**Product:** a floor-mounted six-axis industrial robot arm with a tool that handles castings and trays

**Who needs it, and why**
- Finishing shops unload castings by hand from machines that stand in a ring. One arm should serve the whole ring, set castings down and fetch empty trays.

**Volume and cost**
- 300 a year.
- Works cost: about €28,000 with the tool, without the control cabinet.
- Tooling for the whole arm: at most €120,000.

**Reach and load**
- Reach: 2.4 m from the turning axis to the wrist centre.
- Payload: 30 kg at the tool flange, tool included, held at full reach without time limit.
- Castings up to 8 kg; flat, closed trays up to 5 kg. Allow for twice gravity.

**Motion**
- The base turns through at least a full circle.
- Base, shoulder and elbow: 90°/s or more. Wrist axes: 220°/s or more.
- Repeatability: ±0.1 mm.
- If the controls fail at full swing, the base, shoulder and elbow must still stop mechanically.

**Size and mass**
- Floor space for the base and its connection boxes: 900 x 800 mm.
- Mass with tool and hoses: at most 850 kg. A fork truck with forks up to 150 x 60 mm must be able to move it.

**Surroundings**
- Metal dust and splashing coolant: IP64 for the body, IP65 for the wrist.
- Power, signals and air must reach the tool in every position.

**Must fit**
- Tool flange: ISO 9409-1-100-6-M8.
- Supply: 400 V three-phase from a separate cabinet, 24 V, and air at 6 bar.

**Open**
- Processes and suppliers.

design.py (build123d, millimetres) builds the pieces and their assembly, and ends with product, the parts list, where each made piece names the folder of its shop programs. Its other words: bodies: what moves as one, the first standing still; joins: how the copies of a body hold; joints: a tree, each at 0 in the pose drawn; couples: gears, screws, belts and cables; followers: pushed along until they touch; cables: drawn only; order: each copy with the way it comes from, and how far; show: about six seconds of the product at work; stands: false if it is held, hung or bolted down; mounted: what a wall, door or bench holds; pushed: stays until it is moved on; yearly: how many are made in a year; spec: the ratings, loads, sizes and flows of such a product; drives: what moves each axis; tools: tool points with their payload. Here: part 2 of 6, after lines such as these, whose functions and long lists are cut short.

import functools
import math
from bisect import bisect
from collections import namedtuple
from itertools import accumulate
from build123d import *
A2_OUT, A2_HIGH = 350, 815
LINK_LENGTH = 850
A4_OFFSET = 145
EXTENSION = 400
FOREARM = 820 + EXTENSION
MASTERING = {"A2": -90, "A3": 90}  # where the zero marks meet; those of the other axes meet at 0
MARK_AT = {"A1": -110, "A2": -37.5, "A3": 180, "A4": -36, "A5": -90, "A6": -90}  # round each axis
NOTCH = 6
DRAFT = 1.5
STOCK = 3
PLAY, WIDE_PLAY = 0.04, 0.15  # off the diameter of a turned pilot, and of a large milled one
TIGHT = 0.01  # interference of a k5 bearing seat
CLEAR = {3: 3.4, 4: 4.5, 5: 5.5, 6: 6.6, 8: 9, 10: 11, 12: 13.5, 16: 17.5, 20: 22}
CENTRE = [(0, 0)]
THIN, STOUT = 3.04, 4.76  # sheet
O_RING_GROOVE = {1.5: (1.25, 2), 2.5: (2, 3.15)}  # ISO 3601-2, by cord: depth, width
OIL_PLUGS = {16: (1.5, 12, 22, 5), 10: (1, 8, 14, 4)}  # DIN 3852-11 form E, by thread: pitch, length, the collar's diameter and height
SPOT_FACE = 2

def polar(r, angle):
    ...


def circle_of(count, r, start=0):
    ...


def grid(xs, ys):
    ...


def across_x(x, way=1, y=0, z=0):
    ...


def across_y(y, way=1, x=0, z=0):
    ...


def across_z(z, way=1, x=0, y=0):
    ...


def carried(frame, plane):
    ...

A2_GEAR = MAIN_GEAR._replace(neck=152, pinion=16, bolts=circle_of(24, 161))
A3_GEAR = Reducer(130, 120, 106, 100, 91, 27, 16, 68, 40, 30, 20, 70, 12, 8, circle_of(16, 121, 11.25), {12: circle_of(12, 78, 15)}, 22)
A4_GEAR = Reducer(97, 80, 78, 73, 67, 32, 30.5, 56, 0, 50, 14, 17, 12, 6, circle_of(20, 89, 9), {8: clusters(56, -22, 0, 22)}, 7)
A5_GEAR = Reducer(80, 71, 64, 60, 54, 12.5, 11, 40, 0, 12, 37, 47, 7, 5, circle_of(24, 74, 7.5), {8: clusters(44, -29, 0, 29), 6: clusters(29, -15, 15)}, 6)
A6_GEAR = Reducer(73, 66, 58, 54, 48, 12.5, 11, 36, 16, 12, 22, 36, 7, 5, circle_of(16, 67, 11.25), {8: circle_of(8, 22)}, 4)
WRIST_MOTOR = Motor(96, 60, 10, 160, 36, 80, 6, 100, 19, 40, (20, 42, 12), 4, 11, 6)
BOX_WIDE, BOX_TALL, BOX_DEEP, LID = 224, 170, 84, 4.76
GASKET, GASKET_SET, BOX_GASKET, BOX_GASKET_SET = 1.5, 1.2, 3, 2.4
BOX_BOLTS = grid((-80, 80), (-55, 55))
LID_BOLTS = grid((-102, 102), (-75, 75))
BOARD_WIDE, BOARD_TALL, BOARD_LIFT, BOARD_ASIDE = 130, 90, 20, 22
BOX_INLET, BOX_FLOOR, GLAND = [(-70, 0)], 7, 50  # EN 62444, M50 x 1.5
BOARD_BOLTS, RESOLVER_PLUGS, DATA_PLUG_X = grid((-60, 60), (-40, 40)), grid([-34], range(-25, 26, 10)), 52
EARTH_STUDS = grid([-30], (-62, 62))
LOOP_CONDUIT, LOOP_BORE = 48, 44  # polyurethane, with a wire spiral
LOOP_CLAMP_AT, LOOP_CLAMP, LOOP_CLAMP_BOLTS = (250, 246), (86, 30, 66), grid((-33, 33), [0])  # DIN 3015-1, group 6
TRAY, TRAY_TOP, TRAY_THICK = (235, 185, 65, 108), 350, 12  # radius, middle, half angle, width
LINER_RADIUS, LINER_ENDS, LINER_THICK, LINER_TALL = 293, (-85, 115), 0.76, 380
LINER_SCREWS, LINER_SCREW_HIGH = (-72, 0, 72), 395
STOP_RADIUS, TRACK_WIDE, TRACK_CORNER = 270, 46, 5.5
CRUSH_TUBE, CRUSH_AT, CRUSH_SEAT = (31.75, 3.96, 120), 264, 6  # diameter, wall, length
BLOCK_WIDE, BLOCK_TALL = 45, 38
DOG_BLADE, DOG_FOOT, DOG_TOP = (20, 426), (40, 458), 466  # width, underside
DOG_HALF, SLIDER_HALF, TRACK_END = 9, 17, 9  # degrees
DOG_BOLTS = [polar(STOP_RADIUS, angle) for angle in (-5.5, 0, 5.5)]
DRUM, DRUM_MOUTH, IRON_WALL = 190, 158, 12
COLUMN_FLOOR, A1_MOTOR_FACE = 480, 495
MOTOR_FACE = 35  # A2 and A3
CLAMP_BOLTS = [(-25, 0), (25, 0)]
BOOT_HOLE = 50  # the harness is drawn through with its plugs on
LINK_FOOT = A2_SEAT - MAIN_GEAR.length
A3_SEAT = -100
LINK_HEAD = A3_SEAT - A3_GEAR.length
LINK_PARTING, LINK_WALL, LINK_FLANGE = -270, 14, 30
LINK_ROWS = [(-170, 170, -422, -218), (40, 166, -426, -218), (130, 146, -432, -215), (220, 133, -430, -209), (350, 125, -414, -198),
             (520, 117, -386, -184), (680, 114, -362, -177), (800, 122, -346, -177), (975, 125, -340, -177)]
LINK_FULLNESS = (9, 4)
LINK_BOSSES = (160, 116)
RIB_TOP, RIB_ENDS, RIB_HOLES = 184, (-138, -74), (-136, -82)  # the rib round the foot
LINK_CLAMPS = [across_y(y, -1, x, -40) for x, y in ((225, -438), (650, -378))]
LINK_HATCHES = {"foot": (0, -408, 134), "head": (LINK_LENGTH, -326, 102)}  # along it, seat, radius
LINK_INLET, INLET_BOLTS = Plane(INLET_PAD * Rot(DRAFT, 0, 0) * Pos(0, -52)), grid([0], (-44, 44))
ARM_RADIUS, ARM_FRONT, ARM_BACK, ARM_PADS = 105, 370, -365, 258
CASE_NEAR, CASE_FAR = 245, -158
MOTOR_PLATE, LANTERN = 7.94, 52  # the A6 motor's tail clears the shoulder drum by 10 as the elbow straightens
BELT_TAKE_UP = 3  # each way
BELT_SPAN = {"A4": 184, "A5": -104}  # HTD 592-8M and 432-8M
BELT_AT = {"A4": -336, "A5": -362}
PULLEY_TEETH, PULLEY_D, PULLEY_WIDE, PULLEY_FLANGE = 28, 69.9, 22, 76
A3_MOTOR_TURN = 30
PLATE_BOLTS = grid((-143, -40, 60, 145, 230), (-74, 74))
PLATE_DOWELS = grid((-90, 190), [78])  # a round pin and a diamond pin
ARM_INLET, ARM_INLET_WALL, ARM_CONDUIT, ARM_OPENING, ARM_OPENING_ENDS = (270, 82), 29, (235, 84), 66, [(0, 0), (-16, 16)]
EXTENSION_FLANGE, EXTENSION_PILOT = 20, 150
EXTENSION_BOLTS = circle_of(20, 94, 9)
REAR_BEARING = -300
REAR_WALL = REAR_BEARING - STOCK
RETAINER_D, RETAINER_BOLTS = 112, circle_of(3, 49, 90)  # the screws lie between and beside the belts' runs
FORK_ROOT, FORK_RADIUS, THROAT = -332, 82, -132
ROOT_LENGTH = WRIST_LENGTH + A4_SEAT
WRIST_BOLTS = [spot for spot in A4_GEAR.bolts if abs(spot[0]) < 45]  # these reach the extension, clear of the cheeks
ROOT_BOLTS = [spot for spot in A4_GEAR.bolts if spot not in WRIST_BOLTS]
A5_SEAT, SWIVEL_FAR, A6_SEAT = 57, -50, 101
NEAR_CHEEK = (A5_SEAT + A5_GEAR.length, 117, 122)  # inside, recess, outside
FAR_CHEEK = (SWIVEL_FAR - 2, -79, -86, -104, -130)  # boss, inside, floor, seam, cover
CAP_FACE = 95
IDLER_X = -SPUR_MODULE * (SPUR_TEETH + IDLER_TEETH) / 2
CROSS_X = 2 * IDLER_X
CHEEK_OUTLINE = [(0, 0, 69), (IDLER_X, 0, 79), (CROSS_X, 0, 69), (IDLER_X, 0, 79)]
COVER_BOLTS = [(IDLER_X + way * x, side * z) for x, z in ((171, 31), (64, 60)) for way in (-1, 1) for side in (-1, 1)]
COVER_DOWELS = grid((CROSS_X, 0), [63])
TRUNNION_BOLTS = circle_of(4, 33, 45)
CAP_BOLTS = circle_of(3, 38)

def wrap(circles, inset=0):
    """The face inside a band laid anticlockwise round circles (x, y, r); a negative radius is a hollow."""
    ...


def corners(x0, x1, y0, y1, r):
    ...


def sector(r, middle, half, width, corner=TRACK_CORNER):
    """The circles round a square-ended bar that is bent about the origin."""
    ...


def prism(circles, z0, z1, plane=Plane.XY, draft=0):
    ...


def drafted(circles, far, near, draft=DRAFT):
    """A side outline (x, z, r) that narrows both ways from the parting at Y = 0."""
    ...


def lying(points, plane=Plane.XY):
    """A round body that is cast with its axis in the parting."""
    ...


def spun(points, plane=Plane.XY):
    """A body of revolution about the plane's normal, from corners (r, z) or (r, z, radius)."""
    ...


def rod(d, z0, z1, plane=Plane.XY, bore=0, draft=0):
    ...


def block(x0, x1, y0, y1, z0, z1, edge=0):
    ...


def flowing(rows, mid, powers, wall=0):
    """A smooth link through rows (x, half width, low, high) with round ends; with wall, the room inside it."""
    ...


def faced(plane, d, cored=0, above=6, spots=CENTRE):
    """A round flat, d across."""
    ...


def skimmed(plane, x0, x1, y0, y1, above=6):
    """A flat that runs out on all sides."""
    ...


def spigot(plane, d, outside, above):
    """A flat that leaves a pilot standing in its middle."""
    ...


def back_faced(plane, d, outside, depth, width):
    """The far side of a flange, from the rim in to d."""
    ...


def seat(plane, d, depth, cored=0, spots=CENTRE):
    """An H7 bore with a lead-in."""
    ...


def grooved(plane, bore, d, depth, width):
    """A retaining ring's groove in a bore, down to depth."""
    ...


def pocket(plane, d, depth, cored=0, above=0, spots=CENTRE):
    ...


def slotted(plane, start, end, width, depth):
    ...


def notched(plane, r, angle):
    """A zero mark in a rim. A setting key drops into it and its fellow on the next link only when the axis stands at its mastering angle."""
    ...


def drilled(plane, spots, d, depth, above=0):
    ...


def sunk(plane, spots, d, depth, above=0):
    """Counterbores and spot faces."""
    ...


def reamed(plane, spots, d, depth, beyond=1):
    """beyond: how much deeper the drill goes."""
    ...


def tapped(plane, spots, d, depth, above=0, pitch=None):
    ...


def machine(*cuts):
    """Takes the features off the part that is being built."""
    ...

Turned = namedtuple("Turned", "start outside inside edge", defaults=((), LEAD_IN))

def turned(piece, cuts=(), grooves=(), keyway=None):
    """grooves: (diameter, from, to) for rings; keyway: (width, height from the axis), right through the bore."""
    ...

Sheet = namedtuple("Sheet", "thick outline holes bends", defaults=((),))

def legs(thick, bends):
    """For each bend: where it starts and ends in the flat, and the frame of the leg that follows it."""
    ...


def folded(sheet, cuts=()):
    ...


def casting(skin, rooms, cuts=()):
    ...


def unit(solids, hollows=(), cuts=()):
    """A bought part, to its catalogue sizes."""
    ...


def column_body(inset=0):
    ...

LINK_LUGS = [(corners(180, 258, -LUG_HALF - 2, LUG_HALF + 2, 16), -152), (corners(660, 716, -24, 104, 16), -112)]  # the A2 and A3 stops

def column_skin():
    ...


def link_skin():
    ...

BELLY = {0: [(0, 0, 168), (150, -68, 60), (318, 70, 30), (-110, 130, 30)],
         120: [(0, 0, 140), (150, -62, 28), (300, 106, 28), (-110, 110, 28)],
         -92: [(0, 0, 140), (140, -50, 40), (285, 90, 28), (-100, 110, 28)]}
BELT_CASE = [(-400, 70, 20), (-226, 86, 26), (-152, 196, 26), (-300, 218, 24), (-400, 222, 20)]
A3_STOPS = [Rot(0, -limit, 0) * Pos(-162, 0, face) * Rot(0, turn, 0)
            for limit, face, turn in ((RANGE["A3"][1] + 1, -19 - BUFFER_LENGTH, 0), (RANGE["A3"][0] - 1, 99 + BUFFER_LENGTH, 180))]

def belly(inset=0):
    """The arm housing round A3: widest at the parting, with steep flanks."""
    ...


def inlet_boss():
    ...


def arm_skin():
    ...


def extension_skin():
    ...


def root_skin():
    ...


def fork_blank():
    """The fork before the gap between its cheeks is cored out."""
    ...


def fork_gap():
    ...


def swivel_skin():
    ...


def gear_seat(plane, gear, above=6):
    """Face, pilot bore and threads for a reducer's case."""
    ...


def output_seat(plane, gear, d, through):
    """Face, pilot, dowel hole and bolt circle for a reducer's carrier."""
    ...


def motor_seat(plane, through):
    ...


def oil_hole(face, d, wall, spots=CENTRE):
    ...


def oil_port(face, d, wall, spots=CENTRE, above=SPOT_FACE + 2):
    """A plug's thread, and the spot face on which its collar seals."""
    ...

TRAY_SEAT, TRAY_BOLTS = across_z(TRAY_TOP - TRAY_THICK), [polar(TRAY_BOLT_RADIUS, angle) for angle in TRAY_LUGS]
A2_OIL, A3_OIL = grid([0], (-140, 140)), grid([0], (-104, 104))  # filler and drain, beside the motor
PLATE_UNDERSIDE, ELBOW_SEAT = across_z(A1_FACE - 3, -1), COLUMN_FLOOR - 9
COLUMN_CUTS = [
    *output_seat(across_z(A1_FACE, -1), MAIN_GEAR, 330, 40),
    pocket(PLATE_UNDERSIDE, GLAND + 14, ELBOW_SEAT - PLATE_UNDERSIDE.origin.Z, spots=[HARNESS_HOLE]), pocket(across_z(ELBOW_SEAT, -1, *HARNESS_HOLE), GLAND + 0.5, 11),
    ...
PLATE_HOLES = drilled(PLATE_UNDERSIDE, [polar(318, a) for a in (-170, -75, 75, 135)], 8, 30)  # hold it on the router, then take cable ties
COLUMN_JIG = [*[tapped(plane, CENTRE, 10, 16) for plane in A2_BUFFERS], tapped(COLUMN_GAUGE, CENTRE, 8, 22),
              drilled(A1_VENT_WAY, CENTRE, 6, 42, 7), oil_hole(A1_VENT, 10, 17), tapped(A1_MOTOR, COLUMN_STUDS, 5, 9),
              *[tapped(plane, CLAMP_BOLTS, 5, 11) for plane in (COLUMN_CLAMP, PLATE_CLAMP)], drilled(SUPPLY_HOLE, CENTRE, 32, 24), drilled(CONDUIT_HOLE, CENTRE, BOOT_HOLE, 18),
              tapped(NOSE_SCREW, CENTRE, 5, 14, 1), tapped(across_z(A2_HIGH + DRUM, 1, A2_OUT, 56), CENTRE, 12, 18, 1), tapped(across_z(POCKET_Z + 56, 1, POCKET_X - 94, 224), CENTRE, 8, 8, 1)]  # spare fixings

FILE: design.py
@functools.cache
def column_rooms():
    """The cavity round the A1 motor, open at the back; the A2 oil room; the pocket of the A2 motor."""
    axis = across_y(0, 1, A2_OUT, A2_HIGH)
    with BuildPart(mode=Mode.PRIVATE) as cavity:
        add(column_body(IRON_WALL))
        add(rod(2 * DRUM - 8, -300, 300, axis), mode=Mode.SUBTRACT)
        add(spun([(0, 400), (500, 400), (500, COLUMN_FLOOR), (126, COLUMN_FLOOR, 6), (124, A1_MOTOR_FACE + STOCK), (0, A1_MOTOR_FACE + STOCK)]), mode=Mode.SUBTRACT)
        add(prism([(0, 0, 140), (-126, 0, 106)], 590, 1100) & drafted(corners(-300, 300, 500, 960, 10), -200, 200))
    oil = spun([(0, -190), (137, -190), (139, -120), (139, -92), (174, -88, 8), (174, 18, 8), (128, 18, 6), (124, 6, 4), (0, 6)], axis)
    return [cavity.part, oil, spun([(0, MOTOR_FACE + STOCK), (DRUM_MOUTH - 2, MOTOR_FACE + STOCK, 12), (DRUM_MOUTH + 3, 200), (0, 200)], axis)]


def make_column():
    return casting(column_skin(), column_rooms(), [PLATE_HOLES, *COLUMN_CUTS, *COLUMN_JIG])


def hatch_bolts(r):
    return circle_of(6, r + 9)


LINK_ENDS = [(across_y(LINK_FOOT), A2_GEAR), (across_y(LINK_HEAD, 1, LINK_LENGTH), A3_GEAR)]
FOOT_INSIDE, HARNESS_HOLDER_AT, LINK_STUDS = across_y(LINK_FOOT - LINK_FLANGE, -1), (-56, 0), grid([0], (-76, 76))
HARNESS_HOLDER = carried(FOOT_INSIDE.location, across_z(0, 1, *HARNESS_HOLDER_AT))
LINK_GATE = across_y(LINK_LUGS[1][1], 1, 688, 40)
LINK_CUTS = [
    faced(LINK_GATE, 40, above=7),
    *[cut for (face, gear), r in zip(LINK_ENDS, LINK_BOSSES)
      for cut in (*output_seat(face, gear, 2 * r + 16, LINK_FLANGE + 4), sunk(face.offset(-LINK_FLANGE - STOCK).reverse(), gear.output[12], 25, STOCK))],
    *[notched(face, r - 1, MASTERING[axis] * sense - MARK_AT[axis]) for (face, _), r, axis, sense in zip(LINK_ENDS, LINK_BOSSES, MASTERING, (-1, 1))],
    *[cut for x, y, r in LINK_HATCHES.values() for cut in (faced(across_y(y, -1, x), 2 * r + 42, 2 * r - 6, 30), tapped(across_y(y, -1, x), hatch_bolts(r), 6, 13))],
    *[cut for pad in LINK_CLAMPS for cut in (skimmed(pad, -38, 38, -23, 23), tapped(pad, CLAMP_BOLTS, 5, 11))],
    faced(HARNESS_HOLDER, 76, above=STOCK), tapped(HARNESS_HOLDER, CLAMP_BOLTS, 5, 11), faced(FOOT_INSIDE, 25, above=STOCK, spots=LINK_STUDS), tapped(FOOT_INSIDE, LINK_STUDS, 5, 9),
]
LINK_TOOLING = [drilled(face, circle_of(4, 56, 45), d, depth, STOCK) for d, depth in ((18, 8), (8, LINK_FLANGE + 5)) for face, _ in LINK_ENDS]
LUG_SCREW = across_y(LINK_LUGS[1][1], 1, 696, 82)
LINK_JIG = [drilled(LINK_INLET, CENTRE, BOOT_HOLE, 32), tapped(LINK_INLET, INLET_BOLTS, 5, 12),
            tapped(LUG_SCREW, CENTRE, 5, 10), *[tapped(Plane(Rot(0, 90 - angle, 0) * Pos(0, LINK_PARTING, RIB_TOP)), CENTRE, 6, 12, 1) for angle in RIB_HOLES]]  # spare fixings


@functools.cache
def link_rooms():
    with BuildPart(mode=Mode.PRIVATE) as room:
        add(flowing(LINK_ROWS, LINK_PARTING, LINK_FULLNESS, LINK_WALL))
        for (face, gear), (x, y, r) in zip(LINK_ENDS, LINK_HATCHES.values()):
            add(spun([(0, 0), (r + 6, 0), (r - 6, -LINK_FLANGE - STOCK, 3), (0, -LINK_FLANGE - STOCK)], face), mode=Mode.SUBTRACT)
            add(spun([(0, -18), (r + 30, -18, 6), (r + 30, 40), (0, 40)], across_y(y, -1, x)), mode=Mode.SUBTRACT)
            add(rod(2 * r + 2, -40, 70, across_y(y, -1, x), draft=DRAFT))
        for outline, top in LINK_LUGS:
            add(prism([(x, -z, r - 13) for x, z, r in outline][::-1], -250, top - 18, across_y(0), 1))
    return [room.part]


def make_link_arm():
    return casting(link_skin(), link_rooms(), LINK_TOOLING + LINK_CUTS + LINK_JIG)


A3_MOTOR = carried(Rot(0, A3_MOTOR_TURN, 0), across_y(MOTOR_FACE))
A3_CASE = across_y(A3_SEAT, -1)
ARM_NOSE, ARM_TAIL = across_x(ARM_FRONT, 1, 0, A4_OFFSET), across_x(ARM_BACK, -1, 0, A4_OFFSET)
A3_BUFFERS = [Plane(stop * Rot(DRAFT, 0, 0) * Pos(0, -135, 0)) for stop in A3_STOPS]
BELT_WINDOW, FAR_WINDOW = across_y(CASE_NEAR, 1, -312, A4_OFFSET), across_y(CASE_FAR, -1, -326, A4_OFFSET)  # to guide and gauge the belts
ARM_BREATHER = across_y(CASE_NEAR, 1, -353, A4_OFFSET)
ARM_FLANK = across_y(max(BELLY), 1, *ARM_CONDUIT)
TIE_MOUNT, ARM_STUD = across_y(max(BELLY), 1, 181, 112), across_y(max(BELLY) - SPOT_FACE, 1, -100, 108)
REAR_SEAT = across_x(REAR_BEARING, -1, 0, A4_OFFSET)
BRACKET_BOLTS, DECK_BOLTS = grid([232], (40, 72)), grid((20, -250), (-32, 0))
ARM_CUTS = [
    faced(A3_CASE, 2 * A3_GEAR.flange + 8, 2 * A3_GEAR.pilot - 10, 60), *gear_seat(A3_CASE, A3_GEAR)[1:], sunk(across_y(-106, -1, *ARM_INLET), CENTRE, BOOT_HOLE, 45),
    *motor_seat(A3_MOTOR, 26), pocket(ARM_FLANK.offset(1), ARM_OPENING, 14, spots=ARM_OPENING_ENDS), slotted(ARM_FLANK.offset(1), *ARM_OPENING_ENDS, ARM_OPENING, 14),
    sunk(BELT_WINDOW, CENTRE, 50, 20), sunk(FAR_WINDOW, CENTRE, 30, 11), tapped(ARM_BREATHER, CENTRE, 8, 22),
    sunk(across_y(23, 1, 86, -192), CENTRE, 22, 47), tapped(TIE_MOUNT, CENTRE, 6, 13), sunk(ARM_STUD.offset(SPOT_FACE), CENTRE, 14, SPOT_FACE), tapped(ARM_STUD, CENTRE, 5, 10),
    faced(ARM_NOSE, 2 * ARM_RADIUS + 8, 136), seat(ARM_NOSE, EXTENSION_PILOT, 7, 140), tapped(ARM_NOSE, EXTENSION_BOLTS, 8, 18),
    skimmed(ARM_TAIL, CASE_FAR - 5, CASE_NEAR + 5, -102, 102, 10), tapped(ARM_TAIL, PLATE_BOLTS, 6, 14), reamed(ARM_TAIL, PLATE_DOWELS, 8, 12),
    pocket(ARM_TAIL, PULLEY_FLANGE + 16, 26, 80, spots=[(BELT_SPAN["A5"], 0)]),  # clears the A5 belt at full take-up
    faced(REAR_SEAT, RETAINER_D + 2, 64, STOCK + 1), seat(REAR_SEAT, 80, 16, 68), tapped(REAR_SEAT, RETAINER_BOLTS, 5, 14),
    skimmed(across_z(ARM_PADS), -290, 255, -56, 92), tapped(across_z(ARM_PADS), BRACKET_BOLTS + DECK_BOLTS, 8, 17),
]
ARM_VENTS = [  # it is held by these on the mill
    *[drilled(across_y(y, way, -322, A4_OFFSET), grid([0], (-48, 48)), 8, 12) for y, way in ((CASE_NEAR, 1), (CASE_FAR, -1))],
    drilled(across_y(23, 1, 84, -166), grid((-22, 22), [0]), 8, 47)]
ARM_JIG = [*[tapped(plane, CENTRE, 10, 19) for plane in A3_BUFFERS], drilled(A3_MOTOR, A3_OIL, 9, 52), oil_hole(A3_MOTOR, 10, 10, A3_OIL)]


@functools.cache
def arm_rooms():
    """The room of shafts and belts, open at both ends, and the A3 oil room"""
    axis = across_x(0, z=A4_OFFSET)
    with BuildPart(mode=Mode.PRIVATE) as room:
        add(drafted([(x, z, r - 9) for x, z, r in BELT_CASE], CASE_FAR + 9, CASE_NEAR - 9))
        split(bisect_by=across_x(ARM_BACK + 22), keep=Keep.TOP)
        add(drafted(corners(ARM_BACK - 60, ARM_BACK + 34, A4_OFFSET - 66, A4_OFFSET + 66, 8), -146, 226))
        add(block(REAR_WALL, REAR_BEARING + 22, -170, 58, 0, 300), mode=Mode.SUBTRACT)
        add(lying([(36, -320), (36, -276), (57, -276), (ARM_RADIUS - 10, -40, 390), (ARM_RADIUS - 10, ARM_FRONT - 30, 8), (72, ARM_FRONT - 26), (72, ARM_FRONT + 60)], axis))
        add(belly(10))
        add(spun([(0, -130), (142, -130), (142, -76, 6), (112, -72, 6), (112, 4, 6), (139, 14, 8), (139, 130), (0, 130)], across_y(0)), mode=Mode.SUBTRACT)
        add(prism([(120, -8, 30), (174, 4, 34), (208, 60, 32), (110, 70, 30)], 68, 130, Plane.XZ), mode=Mode.SUBTRACT)  # backs the stop lugs
        add(inlet_boss(), mode=Mode.SUBTRACT)
        add(rod(58, -150, 150, axis))
    return [room.part, spun([(0, -160), (101, -160), (103, -100), (101, 8, 8), (0, 8)], across_y(0))]


def make_arm_housing():
    return casting(arm_skin(), arm_rooms(), ARM_VENTS + ARM_CUTS + ARM_JIG)


ROOT_PILOT, ROOT_BORE = 160, 150
EXTENSION_CUTS = [
    faced(across_z(-5, -1), 2 * ARM_RADIUS + 8, 124), spigot(across_z(0, -1), EXTENSION_PILOT - WIDE_PLAY, 2 * ARM_RADIUS + 8, 5),
    back_faced(across_z(0, -1), 172, 2 * ARM_RADIUS + 8, EXTENSION_FLANGE, 6), drilled(across_z(0, -1), EXTENSION_BOLTS, CLEAR[8], EXTENSION_FLANGE + 1),
    faced(across_z(EXTENSION), 200, 146), seat(across_z(EXTENSION), ROOT_PILOT, 7, 150), tapped(across_z(EXTENSION), WRIST_BOLTS, 6, 15),
]


def extension_rooms():
    return [lying([(66, -60), (66, 10), (70, 30), (74, 230, 500), (87, 350, 60), (87, EXTENSION - 28, 5), (77, EXTENSION - 24), (77, EXTENSION + 50)])]


def make_arm_extension():
    return casting(extension_skin(), extension_rooms(), EXTENSION_CUTS)


ROOT_FACE = across_z(ROOT_LENGTH)
FILLER_ANGLE, FILLER_FLAT, FILLER_BOLTS = -35, 92, grid([0], (-21, 21))
ROOT_FILLER = Plane(Rot(0, 0, FILLER_ANGLE) * Pos(FILLER_FLAT, 0, 18) * Rot(0, 90, 0))
ROOT_CUTS = [
    faced(across_z(-5, -1), 202, 136), spigot(across_z(0, -1), ROOT_PILOT - WIDE_PLAY, 202, 5), seat(across_z(-5, -1), ROOT_BORE, 12, 140),
    drilled(across_z(0, -1), WRIST_BOLTS, 7, 52), slotted(carried(Rot(0, 0, FILLER_ANGLE), across_z(0, -1)), *grid([FILLER_FLAT + 10], (-32, 32)), 20, 31),
    faced(ROOT_FACE, 202, 142), seat(ROOT_FACE, 2 * A4_GEAR.pilot, A4_GEAR.pilot_length + 2, 146), drilled(ROOT_FACE, WRIST_BOLTS, 7, 52), tapped(ROOT_FACE, ROOT_BOLTS, 6, 15),
]
ROOT_PLUG_ANGLES = (135, 225)
ROOT_PLUGS = [Plane(Rot(0, 0, angle) * Pos(A4_GEAR.flange - SPOT_FACE, 0, 30) * Rot(0, 90, 0)) for angle in ROOT_PLUG_ANGLES]
ROOT_PORTS = [cut for face in ROOT_PLUGS for cut in oil_port(face, 16, 24)]
ROOT_JIG = [oil_hole(ROOT_FILLER, 10, 20), tapped(ROOT_FILLER, FILLER_BOLTS, 5, 13)]


def root_rooms():
    return [lying([(72, -50), (72, 30), (75, 40), (75, ROOT_LENGTH + 45)])]


def make_wrist_root():
    return casting(root_skin(), root_rooms(), ROOT_CUTS + ROOT_PORTS + ROOT_JIG)


FORK_BACK, CHEEK_SEAM, CHEEK_FLOOR = across_x(FORK_ROOT, -1), across_y(FAR_CHEEK[3], -1), across_y(FAR_CHEEK[2], -1)
CHEEK_RECESS, CAP_PLANE = across_y(NEAR_CHEEK[1]), across_y(CAP_FACE, 1, CROSS_X)
GEAR_AXES = [(0, 0), (CROSS_X, 0)]
FORK_PLUGS = [across_z(way * (FORK_RADIUS - OIL_PLUGS[16][3]), way, -265) for way in (1, -1)]  # filler and drain of the bevel gears' room
CHEEK_PLUGS = [across_x(CHEEK_OUTLINE[0][2] - SPOT_FACE, 1, -93), across_z(SPOT_FACE - CHEEK_OUTLINE[2][2], -1, CROSS_X, -93)]  # and of the spur gears' room
A5_BUFFERS = grid([0], (-24, 24))  # in the throat; the swivel housing's barrel meets them
FORK_CUTS = [
    skimmed(CHEEK_SEAM, CROSS_X - 76, 76, -84, 84), pocket(CHEEK_SEAM, 138, 10, spots=[(IDLER_X, 0)]), pocket(CHEEK_SEAM, 113, 18, spots=GEAR_AXES),
    sunk(CHEEK_FLOOR, GEAR_AXES, 50, 46), seat(CHEEK_FLOOR, 55, 46, 50, GEAR_AXES), seat(CHEEK_SEAM.offset(-10), 20 - TIGHT, 9, 0, [(IDLER_X, 0)]),
    tapped(CHEEK_FLOOR, [(x + u, v) for x, _ in GEAR_AXES for u, v in TRUNNION_BOLTS], 4, 10), tapped(CHEEK_SEAM, COVER_BOLTS, 5, 13), reamed(CHEEK_SEAM, COVER_DOWELS, 5, 7),
    pocket(across_y(NEAR_CHEEK[2]), 116, NEAR_CHEEK[2] - NEAR_CHEEK[1]), pocket(CHEEK_RECESS, 32.4, 4), reamed(CHEEK_RECESS.offset(-4), CENTRE, 25, 12),
    *[drilled(CHEEK_RECESS, spots, CLEAR[d], 16) for d, spots in A5_GEAR.output.items()], drilled(CHEEK_RECESS, [(-20, 0)], 4, 5),
    faced(CAP_PLANE, 92), sunk(CAP_PLANE, CENTRE, 50, 36), seat(CAP_PLANE, 60, 36, 50), tapped(CAP_PLANE, CAP_BOLTS, 4, 11),
    faced(FORK_BACK, 2 * FORK_RADIUS + 8, 70), seat(FORK_BACK, 86, 42, 78), pocket(FORK_BACK, 94.4, 6, 86), tapped(FORK_BACK, A4_GEAR.output[8], 8, 21),
    *[slotted(across_z(way * 84, way), (x, way * y), (96, way * y), 20, 85) for way in (1, -1) for x, y in ((-84, NEAR_CHEEK[0] - 10), (-78, FAR_CHEEK[0] + 10))],
    *[cut for d, faces, above in ((16, FORK_PLUGS, 7), (10, CHEEK_PLUGS, 4)) for face in faces for cut in oil_port(face, d, 11, above=above)],
    notched(FORK_BACK, FORK_RADIUS, -MARK_AT["A4"]), notched(across_z(-69, -1, 0, FAR_CHEEK[0] - 6), 0, MARK_AT["A5"]),
]
FORK_JIG = [tapped(across_x(THROAT), A5_BUFFERS, 8, 12)]


def fork_rooms():
    with BuildPart(mode=Mode.PRIVATE) as room:
        add(lying([(40, FORK_ROOT - 70), (40, -302), (70, -298, 8), (70, -215, 20), (48, -160, 12), (10, -149)], across_x(0)))
        add([rod(28, -11, 0, face) for face in FORK_PLUGS], mode=Mode.SUBTRACT)
    return [fork_gap(), room.part]


def make_wrist_fork():
    return casting(fork_blank(), fork_rooms(), FORK_CUTS + FORK_JIG)


A5_CASE, A6_CASE, SWIVEL_SIDE = across_y(A5_SEAT), across_x(A6_SEAT), across_y(SWIVEL_FAR, -1)
SWIVEL_PLUGS = [across_z(SPOT_FACE - 84, -1, 0, 17), across_x(SPOT_FACE - 84, -1, 17)]  # filler and drain of the A5 and A6 reducers
SWIVEL_CUTS = [
    *gear_seat(A5_CASE, A5_GEAR, 25), tapped(across_y(80, 1, 91), grid([0], (-31, 31)), 6, 8),
    faced(SWIVEL_SIDE, 142, 54, 32), seat(SWIVEL_SIDE, 72, 17, 58), pocket(SWIVEL_SIDE, 66, 26, 58),  # the support bearing, then its lip seal, flush with the face
    faced(A6_CASE, 170, 100), *gear_seat(A6_CASE, A6_GEAR)[1:], faced(A6_CASE.offset(-14), 110), sunk(A6_CASE.offset(-14), CENTRE, 30, 50), seat(A6_CASE.offset(-14), 35, 39, 30),
    grooved(A6_CASE.offset(-14), 35, 37, 23, 1.6),  # DIN 472; its ring takes the bevel pinion's thrust
    notched(SWIVEL_SIDE, 67, MARK_AT["A5"]), *[cut for face in SWIVEL_PLUGS for cut in oil_port(face, 16, 11)],
]


@functools.cache
def swivel_rooms():
    with BuildPart(mode=Mode.PRIVATE) as room:
        add(spun([(0, -85), (29, -85), (30, -40), (30, -30), (60, -26, 8), (72, 0, 10), (72, 34, 6), (60, 40), (60, 62), (59, 100), (0, 100)], across_y(0)))
        add(block(40, 100, -40, 39, -90, 90), mode=Mode.SUBTRACT)
        add(rod(108, 20, 95, across_x(0)) & block(0, 100, -24, 30, -90, 90))
        add(rod(54, 40, 100, across_x(0)), mode=Mode.SUBTRACT)
        add(block(40, 100, -40, 39, -8, 8), mode=Mode.SUBTRACT)
        add(lying([(55, 89), (55, 145)], across_x(0)))
    return [room.part]


def make_swivel_housing():
    return casting(swivel_skin(), swivel_rooms(), SWIVEL_CUTS)


BOX_INSIDE, BOX_RIM, BOX_SHELF = across_z(BOX_FLOOR), across_z(BOX_DEEP), across_z(BOARD_LIFT, 1, BOARD_ASIDE)
BOX_CUTS = [
    skimmed(across_z(0, -1), -120, 120, -92, 92), skimmed(BOX_RIM, -120, 120, -92, 92), tapped(BOX_RIM, LID_BOLTS, 5, 12),
    sunk(BOX_INSIDE.offset(2), BOX_BOLTS + EARTH_STUDS, 14, 2), tapped(BOX_INSIDE, EARTH_STUDS, 5, 9), drilled(BOX_INSIDE, BOX_BOLTS, CLEAR[6], 8),
    pocket(BOX_INSIDE.offset(2), GLAND + 0.5, 10, above=BOX_DEEP - 8, spots=BOX_INLET), pocket(BOX_INSIDE.offset(2), GLAND + 16, 2, GLAND, spots=BOX_INLET),
    sunk(BOX_SHELF.offset(2), BOARD_BOLTS, 14, 2), tapped(BOX_SHELF, BOARD_BOLTS, 3, 8),
]


def box_skin():
    with BuildPart(mode=Mode.PRIVATE) as skin:
        add(prism(corners(-BOX_WIDE / 2 - 2, BOX_WIDE / 2 + 2, -BOX_TALL / 2 - 2, BOX_TALL / 2 + 2, 10), -2, BOX_DEEP + 2, draft=DRAFT))
        quarter = [(101, 58, 5), (102, 75, -9), (85, 74, 5)]
        inside = [(u * x, v * y, r) for u, v in ((1, 1), (-1, 1), (-1, -1), (1, -1)) for x, y, r in quarter[::u * v]]
        add(prism(inside, -BOX_DEEP - 3, -8, across_z(0, -1), DRAFT), mode=Mode.SUBTRACT)
        add([Pos(BOARD_ASIDE + x, y) * rod(11, 6, BOARD_LIFT + 2, draft=3) for x, y in BOARD_BOLTS])
    return skin.part


def make_connection_box():
    return casting(box_skin(), [], BOX_CUTS)


# ======== Covers

LID_OUTLINE = corners(-BOX_WIDE / 2, BOX_WIDE / 2, -BOX_TALL / 2, BOX_TALL / 2, 8)
MOTOR_SOCKET_BOLTS = grid((-65, 65), (-16, 16))  # Han 24 B bulkhead housing
MOTOR_SOCKET_AT, DATA_SOCKET_AT = (-72, 0), (70, 0)
MOTOR_SOCKET = Plane(Pos(*MOTOR_SOCKET_AT, LID) * Rot(0, 0, 90))
DATA_SOCKET_BOLTS = grid((-14, 14), (-14, 14))
BULKHEADS = [(72, -8), (36, 8)]  # air, field bus
MOTOR_LID = Sheet(LID, LID_OUTLINE, [(CLEAR[5], LID_BOLTS), ((35, 112, 1), [MOTOR_SOCKET_AT]), (16.5, BULKHEADS)])
MOTOR_LID_JIG = [tapped(MOTOR_SOCKET, MOTOR_SOCKET_BOLTS, 4, 7)]
DATA_LID = Sheet(LID, LID_OUTLINE, [(CLEAR[5], LID_BOLTS), (24, [DATA_SOCKET_AT])])
DATA_LID_JIG = [tapped(across_z(LID, 1, *DATA_SOCKET_AT), DATA_SOCKET_BOLTS, 4, 7)]

LID_GASKET = Sheet(GASKET, LID_OUTLINE, [(CLEAR[5], LID_BOLTS), ((BOX_WIDE - 16, BOX_TALL - 16, 30), CENTRE)])
BACK_GASKET = Sheet(BOX_GASKET, LID_OUTLINE, [(CLEAR[6], BOX_BOLTS), (GLAND + 16, BOX_INLET)])
HATCH = {name: Sheet(THIN, [(0, 0, r + 16)], [(CLEAR[6], hatch_bolts(r))] + [(BOOT_HOLE, CENTRE)] * (name == "head")) for name, (_, _, r) in LINK_HATCHES.items()}
RATING_PLATE = Sheet(1.52, corners(-37, 37, -26, 26, 3), [])
FILLER_PLATE = Sheet(STOUT, corners(-11, 11, -30, 30, 10), [(CLEAR[10], CENTRE), (CLEAR[5], FILLER_BOLTS)])
BEARING_RETAINER = Sheet(STOUT, [(0, 0, RETAINER_D / 2)], [(73, CENTRE), (CLEAR[5], RETAINER_BOLTS)])


def make_motor_box_lid():
    return folded(MOTOR_LID, MOTOR_LID_JIG)


def make_data_box_lid():
    return folded(DATA_LID, DATA_LID_JIG)


def make_lid_gasket():
    return folded(LID_GASKET)


def make_box_gasket():
    return folded(BACK_GASKET)


def make_foot_hatch():
    return folded(HATCH["foot"])


def make_head_hatch():
    return folded(HATCH["head"])


def make_rating_plate():
    return folded(RATING_PLATE)


def make_filler_plate():
    return folded(FILLER_PLATE)


def make_bearing_retainer():
    return folded(BEARING_RETAINER)


def make_resolver_board():
    with BuildPart() as board:
        with BuildSketch():
            Rectangle(BOARD_WIDE, BOARD_TALL)
            with Locations(*BOARD_BOLTS):
                Circle(1.6, mode=Mode.SUBTRACT)
        extrude(amount=1.6)
    return board.part


# The A4 and A5 motors sit on slides, which are pushed outward to tension the belts
WRIST_MOTOR_BOLTS, MOTOR_SLIDE_BOLTS = circle_of(4, WRIST_MOTOR.circle / 2, 45), grid((-34, 34), (-56, 56))
MOTOR_SHEET = Sheet(MOTOR_PLATE, corners(CASE_FAR, CASE_NEAR, -89, 89, 12), [(WRIST_MOTOR.pilot - 2, CENTRE), (86, grid(BELT_SPAN.values(), [0]))])
MOTOR_PLATE_CUTS = [seat(across_z(MOTOR_PLATE), WRIST_MOTOR.pilot, MOTOR_PLATE + 0.5, WRIST_MOTOR.pilot - 2)]
MOTOR_PLATE_JIG = [drilled(across_z(MOTOR_PLATE), PLATE_BOLTS, CLEAR[6], MOTOR_PLATE + 1), reamed(across_z(MOTOR_PLATE), PLATE_DOWELS, 8.03, MOTOR_PLATE + 1),
                   tapped(across_z(MOTOR_PLATE), WRIST_MOTOR_BOLTS + [(x + u, v) for x in BELT_SPAN.values() for u, v in MOTOR_SLIDE_BOLTS], 6, 11)]
MOTOR_SLIDE = Sheet(MOTOR_PLATE, corners(-50, 50, -68, 68, 6), [(WRIST_MOTOR.pilot + 0.3, CENTRE), ((8 + 2 * BELT_TAKE_UP, 8, 3), MOTOR_SLIDE_BOLTS)])
MOTOR_SLIDE_JIG = [tapped(across_z(MOTOR_PLATE), WRIST_MOTOR_BOLTS, 6, 11)]


def make_motor_plate():
    return folded(MOTOR_SHEET, MOTOR_PLATE_CUTS + MOTOR_PLATE_JIG)


def make_motor_slide():
    return folded(MOTOR_SLIDE, MOTOR_SLIDE_JIG)


# The gear cover carries bearings, so it sits metal to metal, on anaerobic flange sealant
COVER_THICK, COVER_EDGE = FAR_CHEEK[3] - FAR_CHEEK[4], 12
COVER_FLOOR = across_z(18, -1)
COVER_CUTS = [
    pocket(across_z(0, -1), 138, 18, spots=[(IDLER_X, 0)]), pocket(across_z(0, -1), 113, 18, spots=GEAR_AXES),
    pocket(COVER_FLOOR, 17, 5, spots=GEAR_AXES), seat(COVER_FLOOR, 21, 4, 17, GEAR_AXES), seat(COVER_FLOOR, 20.05, 5, 0, [(IDLER_X, 0)]),
    drilled(across_z(0, -1), COVER_BOLTS, CLEAR[5], 17), sunk(across_z(COVER_THICK), COVER_BOLTS, 10, 11), reamed(across_z(0, -1), [(x, -y) for x, y in COVER_DOWELS], 5.03, 6),
]


def make_gear_cover():
    with BuildPart() as cover:
        extrude(wrap(CHEEK_OUTLINE), COVER_THICK)
        fillet(cover.faces().sort_by(Axis.Z)[-1].edges(), COVER_EDGE)
        machine(*COVER_CUTS)
    return cover.part


def o_groove(d, cord, z):
    depth, width = O_RING_GROOVE[cord]
    return d - 2 * depth, z - width / 2, z + width / 2


def make_o_ring(d, cord):
    """For a groove in a pilot of diameter d."""
    with BuildPart() as ring:
        Torus((o_groove(d, cord, 0)[0] + cord) / 2, cord / 2)
    return ring.part


CAP_RING, PIN_RING, SEAL_PLATE_RING = (60, 2.5, 88), (25, 1.5, 99), (ROOT_BORE, 2.5, 1)  # pilot, cord, place
SEAL_PLATE = Turned(-6.8, [(ROOT_PILOT - 1, -5), (ROOT_BORE - WIDE_PLAY, 6), (96, 18)], [(80, 6), (74, 8), (78, 18)])  # shut in between wrist root and extension
CAP = Turned(56, [(60 - PLAY, CAP_FACE), (90, CAP_FACE + 7)], [(28, 64), (24, 86), (0, CAP_FACE + 7)], 1)
CAP_CUTS = [sunk(across_z(CAP_FACE + 7), CAP_BOLTS, 8, 4), drilled(across_z(CAP_FACE + 3), CAP_BOLTS, CLEAR[4], 4)]
CENTRE_PIN = Turned(57, [(24.98, NEAR_CHEEK[0]), (25.06, NEAR_CHEEK[1] - 4), (32, NEAR_CHEEK[1] + 1)],  # u7, to stay tight in the warm aluminium cheek
                    [(21, 62), (18, 67), (0, NEAR_CHEEK[1] + 1)])  # its nose holds the bearing behind the A5 input gear
CENTRE_PIN_JIG = [tapped(across_z(NEAR_CHEEK[1] + 1), CENTRE, 8, 12)]  # for a puller
ZERO_PIN = Turned(-12, [(10 + 3 * TIGHT, 0), (20, 53), (NOTCH, 58)])  # carries A2's zero mark out to the link arm


def make_bearing_cap():
    return turned(CAP, CAP_CUTS, [o_groove(*CAP_RING)])


def make_centre_pin():
    return turned(CENTRE_PIN, CENTRE_PIN_JIG, [o_groove(*PIN_RING)])


def make_zero_pin():
    return turned(ZERO_PIN)


def make_seal_plate():
    return turned(SEAL_PLATE, grooves=[o_groove(*SEAL_PLATE_RING)])


# A lip seal runs on each of the wrist's three input shafts, whose sockets and keys lie on the dry side. One closes the swivel housing on its trunnion,
# and one in each gear sleeve keeps the spur gears' oil in their room. All run on hardened, plunge-ground lands
LIP_SEALS = {"Shaft seal": (60, 80, 8), "A5 shaft seal": (40, 52, 7), "Small shaft seal": (15, 21, 4), "Swivel seal": (55, 72, 8)}


def make_shaft_seal(name):
    """DIN 3760, as moulded; the lip points along Z, toward the oil."""
    d, outside, wide = LIP_SEALS[name]
    shares = [(0.1, 0), (1.01, 0), (1.01, 1), (0.8, 1), (0.8, 0.25), (0.3, 0.25), (0.2, 0.875), (-0.11, 0.875)]
    return unit([spun([((d + u * (outside - d)) / 2, v * wide) for u, v in shares])])


# ======== Inside the base: the A1 stop, and what guides and grips the harness

BLOCK_FACE = CRUSH_TUBE[2] / 2 - CRUSH_SEAT
BLOCK_END = sector(STOP_RADIUS, 0, SLIDER_HALF, BLOCK_WIDE)[1:3]  # radial, as are the ends of dog and track
STOP_BLOCK_OUTLINE = BLOCK_END + [(math.sqrt(x * x + y * y - (BLOCK_FACE + r) ** 2), BLOCK_FACE + r, r) for x, y, r in BLOCK_END[::-1]]
TUBE_SEAT = across_y(BLOCK_FACE, -1, CRUSH_AT)
STOP_BLOCK_CUTS = [pocket(TUBE_SEAT, CRUSH_TUBE[0] + 0.2, CRUSH_SEAT)]
DOG_OUTLINES = [sector(STOP_RADIUS, 0, DOG_HALF, wide) for wide, _ in (DOG_FOOT, DOG_BLADE)]
DOG_SCREW_SEAT = across_z(DOG_BLADE[1] + 10, -1)
DOG_CUTS = [sunk(across_z(DOG_BLADE[1], -1), DOG_BOLTS, 14, 10), drilled(DOG_SCREW_SEAT, DOG_BOLTS, CLEAR[8], 31)]
TRAY_OUTLINE, TRAY_EDGE, TRAY_SCREW_SEAT = sector(*TRAY, 16), 5, across_z(5)
TRAY_CUTS = [sunk(across_z(TRAY_THICK), TRAY_BOLTS, 11, 7), drilled(TRAY_SCREW_SEAT, TRAY_BOLTS, CLEAR[6], 6)]
LINER_BENDS = [(LINER_ENDS[1] - LINER_ENDS[0], LINER_RADIUS - LINER_THICK, 6)]
LINER_END = legs(LINER_THICK, LINER_BENDS)[0][1]
LINER = Sheet(LINER_THICK, corners(-6, LINER_END + 6, -13, LINER_TALL - 13, 5),
              [(CLEAR[8], [(LINER_END * (angle - LINER_ENDS[0]) / LINER_BENDS[0][0], 0) for angle in LINER_SCREWS])], LINER_BENDS)
LINER_HOLES = [Plane(Pos(0, 0, LINER_RADIUS) * Rot(0, LINER_ENDS[0] - angle, 0) * Pos(0, 0, LINER_THICK - LINER_RADIUS)) for angle in LINER_SCREWS]


def make_stop_block():
    return milled(STOP_BLOCK_OUTLINE, -BLOCK_TALL / 2, BLOCK_TALL / 2, STOP_BLOCK_CUTS)


def make_crush_tube():
    d, wall, length = CRUSH_TUBE
    with BuildPart() as tube:
        with BuildSketch():
            Circle(d / 2)
            Circle(d / 2 - wall, mode=Mode.SUBTRACT)
        extrude(amount=length)
    return tube.part


def make_stop_dog():
    with BuildPart() as dog:
        for outline, (_, underside) in zip(DOG_OUTLINES, (DOG_FOOT, DOG_BLADE)):
            with BuildSketch(across_z(underside)):
                add(wrap(outline))
            extrude(amount=DOG_TOP - underside)
        machine(*DOG_CUTS)
    return dog.part


def make_loop_tray():
    with BuildPart() as tray:
        extrude(wrap(TRAY_OUTLINE), TRAY_THICK)
        fillet(tray.faces().sort_by(Axis.Z)[-1].edges(), TRAY_EDGE)
        machine(*TRAY_CUTS)
    return tray.part


def make_loop_liner():
    return folded(LINER, [drilled(plane, CENTRE, CLEAR[8], 2, 1) for plane in LINER_HOLES])


def make_loop_clamp():
    """The conduit runs along Y."""
    long, wide, tall = LOOP_CLAMP
    return unit([block(-long / 2, long / 2, -wide / 2, wide / 2, 0, tall, 2)], [rod(LOOP_CONDUIT, -wide, wide, across_y(0, z=tall / 2))],
                [sunk(across_z(tall), LOOP_CLAMP_BOLTS, 11, 7), drilled(across_z(tall), LOOP_CLAMP_BOLTS, CLEAR[6], tall)])


ELBOW_DROP, ELBOW_BEND, ELBOW_SOCKET, GLAND_THREAD = ELBOW_SEAT - TRAY_TOP - LOOP_CONDUIT / 2 - 6, 55, 30, 16


def make_loop_elbow():
    """Its thread points up, and its socket along Y."""
    bend_start, socket = ELBOW_BEND - ELBOW_DROP, across_y(ELBOW_BEND, z=-ELBOW_DROP)
    with BuildPart() as elbow:
        with BuildSketch(across_z(bend_start)):
            Circle(GLAND / 2 + 2)
            Circle(LOOP_BORE / 2, mode=Mode.SUBTRACT)
        revolve(axis=Axis((0, ELBOW_BEND, bend_start), (1, 0, 0)), revolution_arc=90)
        add([rod(GLAND + 4, bend_start, -8, bore=LOOP_BORE), rod(GLAND + 10, -8, 0, bore=LOOP_BORE), rod(GLAND, 0, GLAND_THREAD, bore=LOOP_BORE)])
        add([rod(LOOP_CONDUIT + 6, 0, 3, socket, LOOP_BORE), rod(LOOP_CONDUIT + 6, 3, ELBOW_SOCKET, socket, LOOP_CONDUIT)])
    return elbow.part


# The lines of the harness: diameter, and the radius and angle at which each lies in the bundle and in its gland
POWER_LINES = [(12, 9.3, 225), (12, 9.3, 135), (12, 9.3, 45), (9, 16.3, 180), (9, 16.3, 90), (9, 16.3, 0)]
SIGNAL_LINES = [(6.5, 18.2, angle) for angle in (242, 208, 152, 118, 62, 28)]
AIR_LINE, BUS_LINE, EARTH_LINE = (12, 9.3, 315), (8, 16.3, 270), (4, 18.2, 332)
GLANDS = {"Motor gland": [*POWER_LINES, AIR_LINE, BUS_LINE, EARTH_LINE], "Data gland": SIGNAL_LINES}
GLAND_LONG = 32


def make_gland(name):
    """Its rubber insert seals and grips each line in a hole of its own."""
    dome = spun([(0, -GLAND_THREAD), (GLAND / 2, -GLAND_THREAD), (GLAND / 2, 10), (GLAND / 2 + 2, 10), (GLAND / 2 + 2, GLAND_LONG, 4), (0, GLAND_LONG)])
    return unit([dome, [Pos(0, 0, z) * make_nut(GLAND - 2, GLAND + 5, thick) for z, thick in ((0, 6), (10, 12))]],
                [[Pos(*polar(r, angle)) * rod(d, -GLAND_THREAD, GLAND_LONG) for d, r, angle in GLANDS[name]]])


# ======== The wrist's drive line
# DIN 6885 keys by shaft: width, height, depth in the shaft. DIN 471 rings by shaft: groove, thickness, outside.
KEY = {12: (4, 4, 2.5), 15: (5, 5, 3), 19: (6, 6, 3.5), 25: (6, 4, 2), 30: (6, 4, 2), 32: (10, 8, 5), 35: (6, 4, 2), 50: (6, 4, 2)}
RING = {15: (14.3, 1, 20), 25: (23.9, 1.2, 31), 35: (33, 1.5, 42), 50: (47, 2, 57)}
BORE_RING = {35: (37, 1.5, 30), 42: (43.2, 1.5, 38.6)}  # by bore: groove, thickness, inside; DIN 472 for 35, the narrow snap ring SB 42


def keyway(d, play=PLAY):
    """Width, and height from the axis. It is a sliding fit, D10; the hubs on the wrist motors reverse all day and have JS9, without play."""
    width, height, depth = KEY[round(d)]
    return width + play, d / 2 - depth + height + 0.3


def key_seat(d, middle, length):
    width, _, depth = KEY[d]
    return slotted(across_x(d / 2 + 0.5, z=middle), (0, (width - length) / 2), (0, (length - width) / 2), width, depth + 0.5)


def key_place(d, middle, length):
    return across_x(d / 2 - KEY[d][2], z=middle).location


def ring_groove(d, z):
    return RING[d][0], z, z + {1: 1.1, 1.2: 1.3, 1.5: 1.5, 2: 2.15}[RING[d][1]]


def make_key(d, length):
    with BuildPart() as key:
        with BuildSketch():
            SlotOverall(length, KEY[d][0], rotation=90)
        extrude(amount=KEY[d][1])
    return key.part


def make_ring(d):
    groove, thick, outside = RING[d]
    return unit([rod(outside, 0, thick, bore=groove)], [block(-outside, 0, -1.5, 1.5, 0, thick)])


def make_bore_ring(d):
    groove, thick, inside = BORE_RING[d]
    return unit([rod(groove, 0, thick, bore=inside)], [block(-groove, 0, -0.12 * d, 0.12 * d, 0, thick)])


BEARINGS = {"6001": (12, 28, 8), "6010": (50, 80, 16), "6702": (15, 21, 4), "6706": (30, 37, 4), "6801": (12, 21, 5), "6802": (15, 24, 5),
            "6806": (30, 42, 7), "6811": (55, 72, 9), "6812": (60, 78, 10), "6904": (20, 37, 9), "6905": (25, 42, 9), "6907": (35, 55, 10), "3202": (15, 35, 16)}
BEARINGS["6802 sealed"] = BEARINGS["6802"]  # greased for life, on the dry side of the A6 pinion shaft's lip seal
IN_OIL = ("6802", "6811", "6812")  # these are open, and let the oil through to a lip seal


def make_bearing_ring(number, outer):
    bore, outside, width = BEARINGS[number]
    race = bore + 0.32 * (outside - bore)
    with BuildPart() as ring:
        add(turned(Turned(0, [(outside if outer else race, width)], [(race + 0.1 if outer else bore, width)], 0.3)))
        if number in IN_OIL:
            with Locations((0, 0, width / 2)):
                Torus(race / 2, width / 5 + 0.05 * outer, mode=Mode.SUBTRACT if outer else Mode.ADD)
    return ring.part


# Three concentric shafts of drawn, straightened stock, along the forearm from A3; their ends are ground.
# The tubes are ordered to EN 10305-1 by outside diameter and bore, which holds the bore within 0.15.
# Each shaft has a bearing at its rear, and in the wrist a socket that runs in two bearings. Steadies at mid-span put the first whirling speed over 4500 rpm; they run to 3510.
CROSS_AT = FOREARM + CROSS_X
A5_BEARING, A6_BEARING, STEADY_AT = -296, -342, 250  # A5's lies in the A4 journal, in line with that journal's own
Shaft = namedtuple("Shaft", "d stock bore start end shoulders keys over")  # over: the seats' oversize
A4_SHAFT = Shaft(50, 50.8, 41, REAR_BEARING + 20, CROSS_AT - 160, (REAR_BEARING + 62, CROSS_AT - 224), [(50, CROSS_AT - 180, 16)], 2 * TIGHT)
A5_SHAFT = Shaft(30, 31.75, 23.55, BELT_AT["A5"], CROSS_AT - 114, (A5_BEARING + BEARINGS["6806"][2], STEADY_AT),
                 [(30, BELT_AT["A5"] + 11, 16), (30, CROSS_AT - 127, 16)], TIGHT)
A6_SHAFT = Shaft(15, 15.875, 0, ARM_BACK - 19, CROSS_AT - 130, (A6_BEARING, STEADY_AT), [(15, ARM_BACK - 10, 10), (15, CROSS_AT - 144, 20)], TIGHT)
SHAFT_LEAD_IN, MOUTH = 0.8, (0.5, 2)  # the steadies' O-rings go in over the mouth's cone: at the A4 tube's front and at the A5 tube's rear

# The A4 tube is pressed into a turned journal, which holds the 6010 on its outside and the A5 tube's 6806 in its bore, each between a shoulder and a ring
JOURNAL_GROOVE, JOURNAL_BORE_GROOVE = ring_groove(50, REAR_BEARING - 2.15), (BORE_RING[42][0], A5_BEARING - BORE_RING[42][1], A5_BEARING)
JOURNAL_SEAT, JOURNAL_END, JOURNAL_KEY = A4_SHAFT.d + A4_SHAFT.over, A4_SHAFT.shoulders[0] - 2, (50, BELT_AT["A4"] + 11, 16)
JOURNAL = Turned(BELT_AT["A4"], [(JOURNAL_SEAT, REAR_BEARING + BEARINGS["6010"][2]), (56, JOURNAL_END)],
                 [(42.08, JOURNAL_BORE_GROOVE[1]), (42 - TIGHT, A5_SHAFT.shoulders[0]), (39, A4_SHAFT.start), (JOURNAL_SEAT - 7 * TIGHT, JOURNAL_END)])


def shaft_steps(shaft):
    """The bearings slide freely up to their short seats."""
    rear, front = shaft.shoulders
    steady_seat = [(shaft.d + shaft.over, front + 5)] * (front == STEADY_AT)
    return [(shaft.d + shaft.over, rear), (shaft.stock, front), *steady_seat, (shaft.d - PLAY, shaft.end)]


def mouth_cone(shaft):
    """The ends (r, z) of the cone in a tube's bore."""
    z, way = (shaft.end, -1) if shaft is A4_SHAFT else (shaft.start, 1)
    return [(shaft.bore / 2 + MOUTH[0], z), (shaft.bore / 2, z + way * MOUTH[1])][::way]


def drive_shaft(shaft):
    with BuildPart() as part:
        add(turned(Turned(shaft.start, shaft_steps(shaft), [(shaft.bore, shaft.end)], 0.02)))
        for z, way, d in ((shaft.start, 1, shaft.d + shaft.over), (shaft.end, -1, shaft.d - PLAY)):
            add(spun([(d / 2 - SHAFT_LEAD_IN, z), (d / 2 + 1, z), (d / 2 + 1, z + way * (SHAFT_LEAD_IN + 1))]), mode=Mode.SUBTRACT)
        if shaft.bore:
            a, b = mouth_cone(shaft)
            add(spun([(0, a[1]), a, b, (0, b[1])]), mode=Mode.SUBTRACT)
        machine(*(key_seat(*key) for key in shaft.keys))
    return part.part


def make_a4_shaft():
    return drive_shaft(A4_SHAFT)


def make_a4_journal():
    with BuildPart() as journal:
        add(turned(JOURNAL, [key_seat(*JOURNAL_KEY)], [JOURNAL_GROOVE]))
        add(rod(*JOURNAL_BORE_GROOVE), mode=Mode.SUBTRACT)
    return journal.part


def make_a5_shaft():
    return drive_shaft(A5_SHAFT)


def make_a6_shaft():
    return drive_shaft(A6_SHAFT)


# A steady holds a sealed ball bearing. Its body clears the tube's drawn bore by 0.4 or more all round; two O-rings, squeezed 0.5, centre it there and carry it round
OUTER_STEADY = Turned(0, [(40, 20)], [(37 - TIGHT, 4), (35, 5), (32, 20)], 0.3)
INNER_STEADY = Turned(0, [(22.7, 20)], [(21 - TIGHT, 4), (19, 5), (16.5, 20)], 0.3)
OUTER_RINGS, INNER_RINGS = ([(d, 2.5, z) for z in (9, 15.5)] for d in (41, 23.5))
LANTERN_BODY = Turned(-3, [(WRIST_MOTOR.pilot - PLAY, 0), (111, LANTERN)], [(70, LANTERN - 6), (WRIST_MOTOR.pilot, LANTERN)])
LANTERN_CUTS = [drilled(across_z(LANTERN), WRIST_MOTOR_BOLTS, 7, 31), drilled(across_z(0, -1), WRIST_MOTOR_BOLTS, 7, 31),
                skimmed(across_x(-49, -1, z=LANTERN / 2), -30, 30, -LANTERN / 2 - 1, LANTERN / 2 + 1, 7)]  # a flat, for the A5 motor's travel
COUPLING_PORT = across_y(-54, -1, 13, 6)  # for the key of the coupling's clamp screw
LANTERN_JIG = [tapped(COUPLING_PORT, CENTRE, 8, 26, 2)]


def make_outer_steady():
    return turned(OUTER_STEADY, grooves=[o_groove(*ring) for ring in OUTER_RINGS])


def make_inner_steady():
    return turned(INNER_STEADY, grooves=[o_groove(*ring) for ring in INNER_RINGS])


def make_motor_lantern():
    return turned(LANTERN_BODY, LANTERN_CUTS + LANTERN_JIG)


# Each pulley has one flange, the shaft's ahead of the belt and the motor's behind it, so that belt and motor slide on endwise
PULLEY_HUB = {"A4": 36, "A5": 12}
PULLEY_CUTS = [slotted(across_z(PULLEY_WIDE), a, b, 5.4, PULLEY_WIDE)  # HTD 8M
               for a, b in zip(circle_of(PULLEY_TEETH, PULLEY_D / 2 + 3), circle_of(PULLEY_TEETH, PULLEY_D / 2 - 0.8))]


def pulley_blank(shaft, hub):
    """The bore grips under the teeth only. The hub reaches on to the bearing's inner ring, or to its circlip."""
    bore = shaft.d + shaft.over - 3 * TIGHT
    return Turned(0, [(PULLEY_D, PULLEY_WIDE), (PULLEY_FLANGE, PULLEY_WIDE + 2), *hub], [(bore, PULLEY_WIDE - 2), (bore + 0.08, hub[-1][1])])


SHAFT_PULLEYS = {"A4": pulley_blank(A4_SHAFT, [(58, REAR_BEARING - RING[50][1] - BELT_AT["A4"])]),
                 "A5": pulley_blank(A5_SHAFT, [(38, A5_BEARING - BELT_AT["A5"] - 4), (33.6, A5_BEARING - BELT_AT["A5"])])}


def make_shaft_pulley(axis):
    return turned(SHAFT_PULLEYS[axis], PULLEY_CUTS, keyway=keyway(SHAFT_PULLEYS[axis].inside[0][0]))


def pulley_thread(hub):
    return [tapped(across_y(22, z=6 - hub), CENTRE, 6, 14)]


def make_motor_pulley(hub):
    d, (width, height) = WRIST_MOTOR.shaft, keyway(WRIST_MOTOR.shaft, 0)
    return unit([turned(Turned(0, [(PULLEY_D, PULLEY_WIDE)], edge=1), PULLEY_CUTS), rod(PULLEY_FLANGE, -1, 0.5), rod(44, -hub, 0)],
                [rod(d, -hub, 30), block(0, height, -width / 2, width / 2, -hub, 30)], pulley_thread(hub))


def make_belt(span):
    with BuildPart() as belt:
        with BuildSketch(across_z(1, x=span / 2)):
            SlotCenterToCenter(abs(span), PULLEY_D + 5.2)
            SlotCenterToCenter(abs(span), PULLEY_D, mode=Mode.SUBTRACT)
        extrude(amount=20)
    return belt.part


def make_coupling():
    ends = [(d, a, b, *keyway(d, 0)) for d, a, b in ((WRIST_MOTOR.shaft, 0, 28), (A6_SHAFT.d, 28, 46))]
    return unit([turned(Turned(0, [(40, 15), (34, 30), (40, 46)]))],
                [shape for d, a, b, width, height in ends for shape in (rod(d, a, b), block(0, height, -width / 2, width / 2, a, b))])


# The pinions' cartridge in the fork's root, back from the cross axis
CARTRIDGE = Turned(56, [(86 - PLAY, 92), (94, 98), (78 - PLAY, 102)], [(55, 66), (50, 88), (55, 98), (72, 102)])  # its pilot shuts in the A4 input gear's front bearing
A5_PINION_SLEEVE = Turned(30.5, [(35 + TIGHT, 98), (40, 112), (38, 138)], [(24 - TIGHT, 41), (21, 65), (24 - TIGHT, 70), (25, 112), (A5_SHAFT.d, 138)], 0.6)
A5_PINION_KEY, A6_PINION_KEY = (35, 45, 16), (15, 25.5, 10)
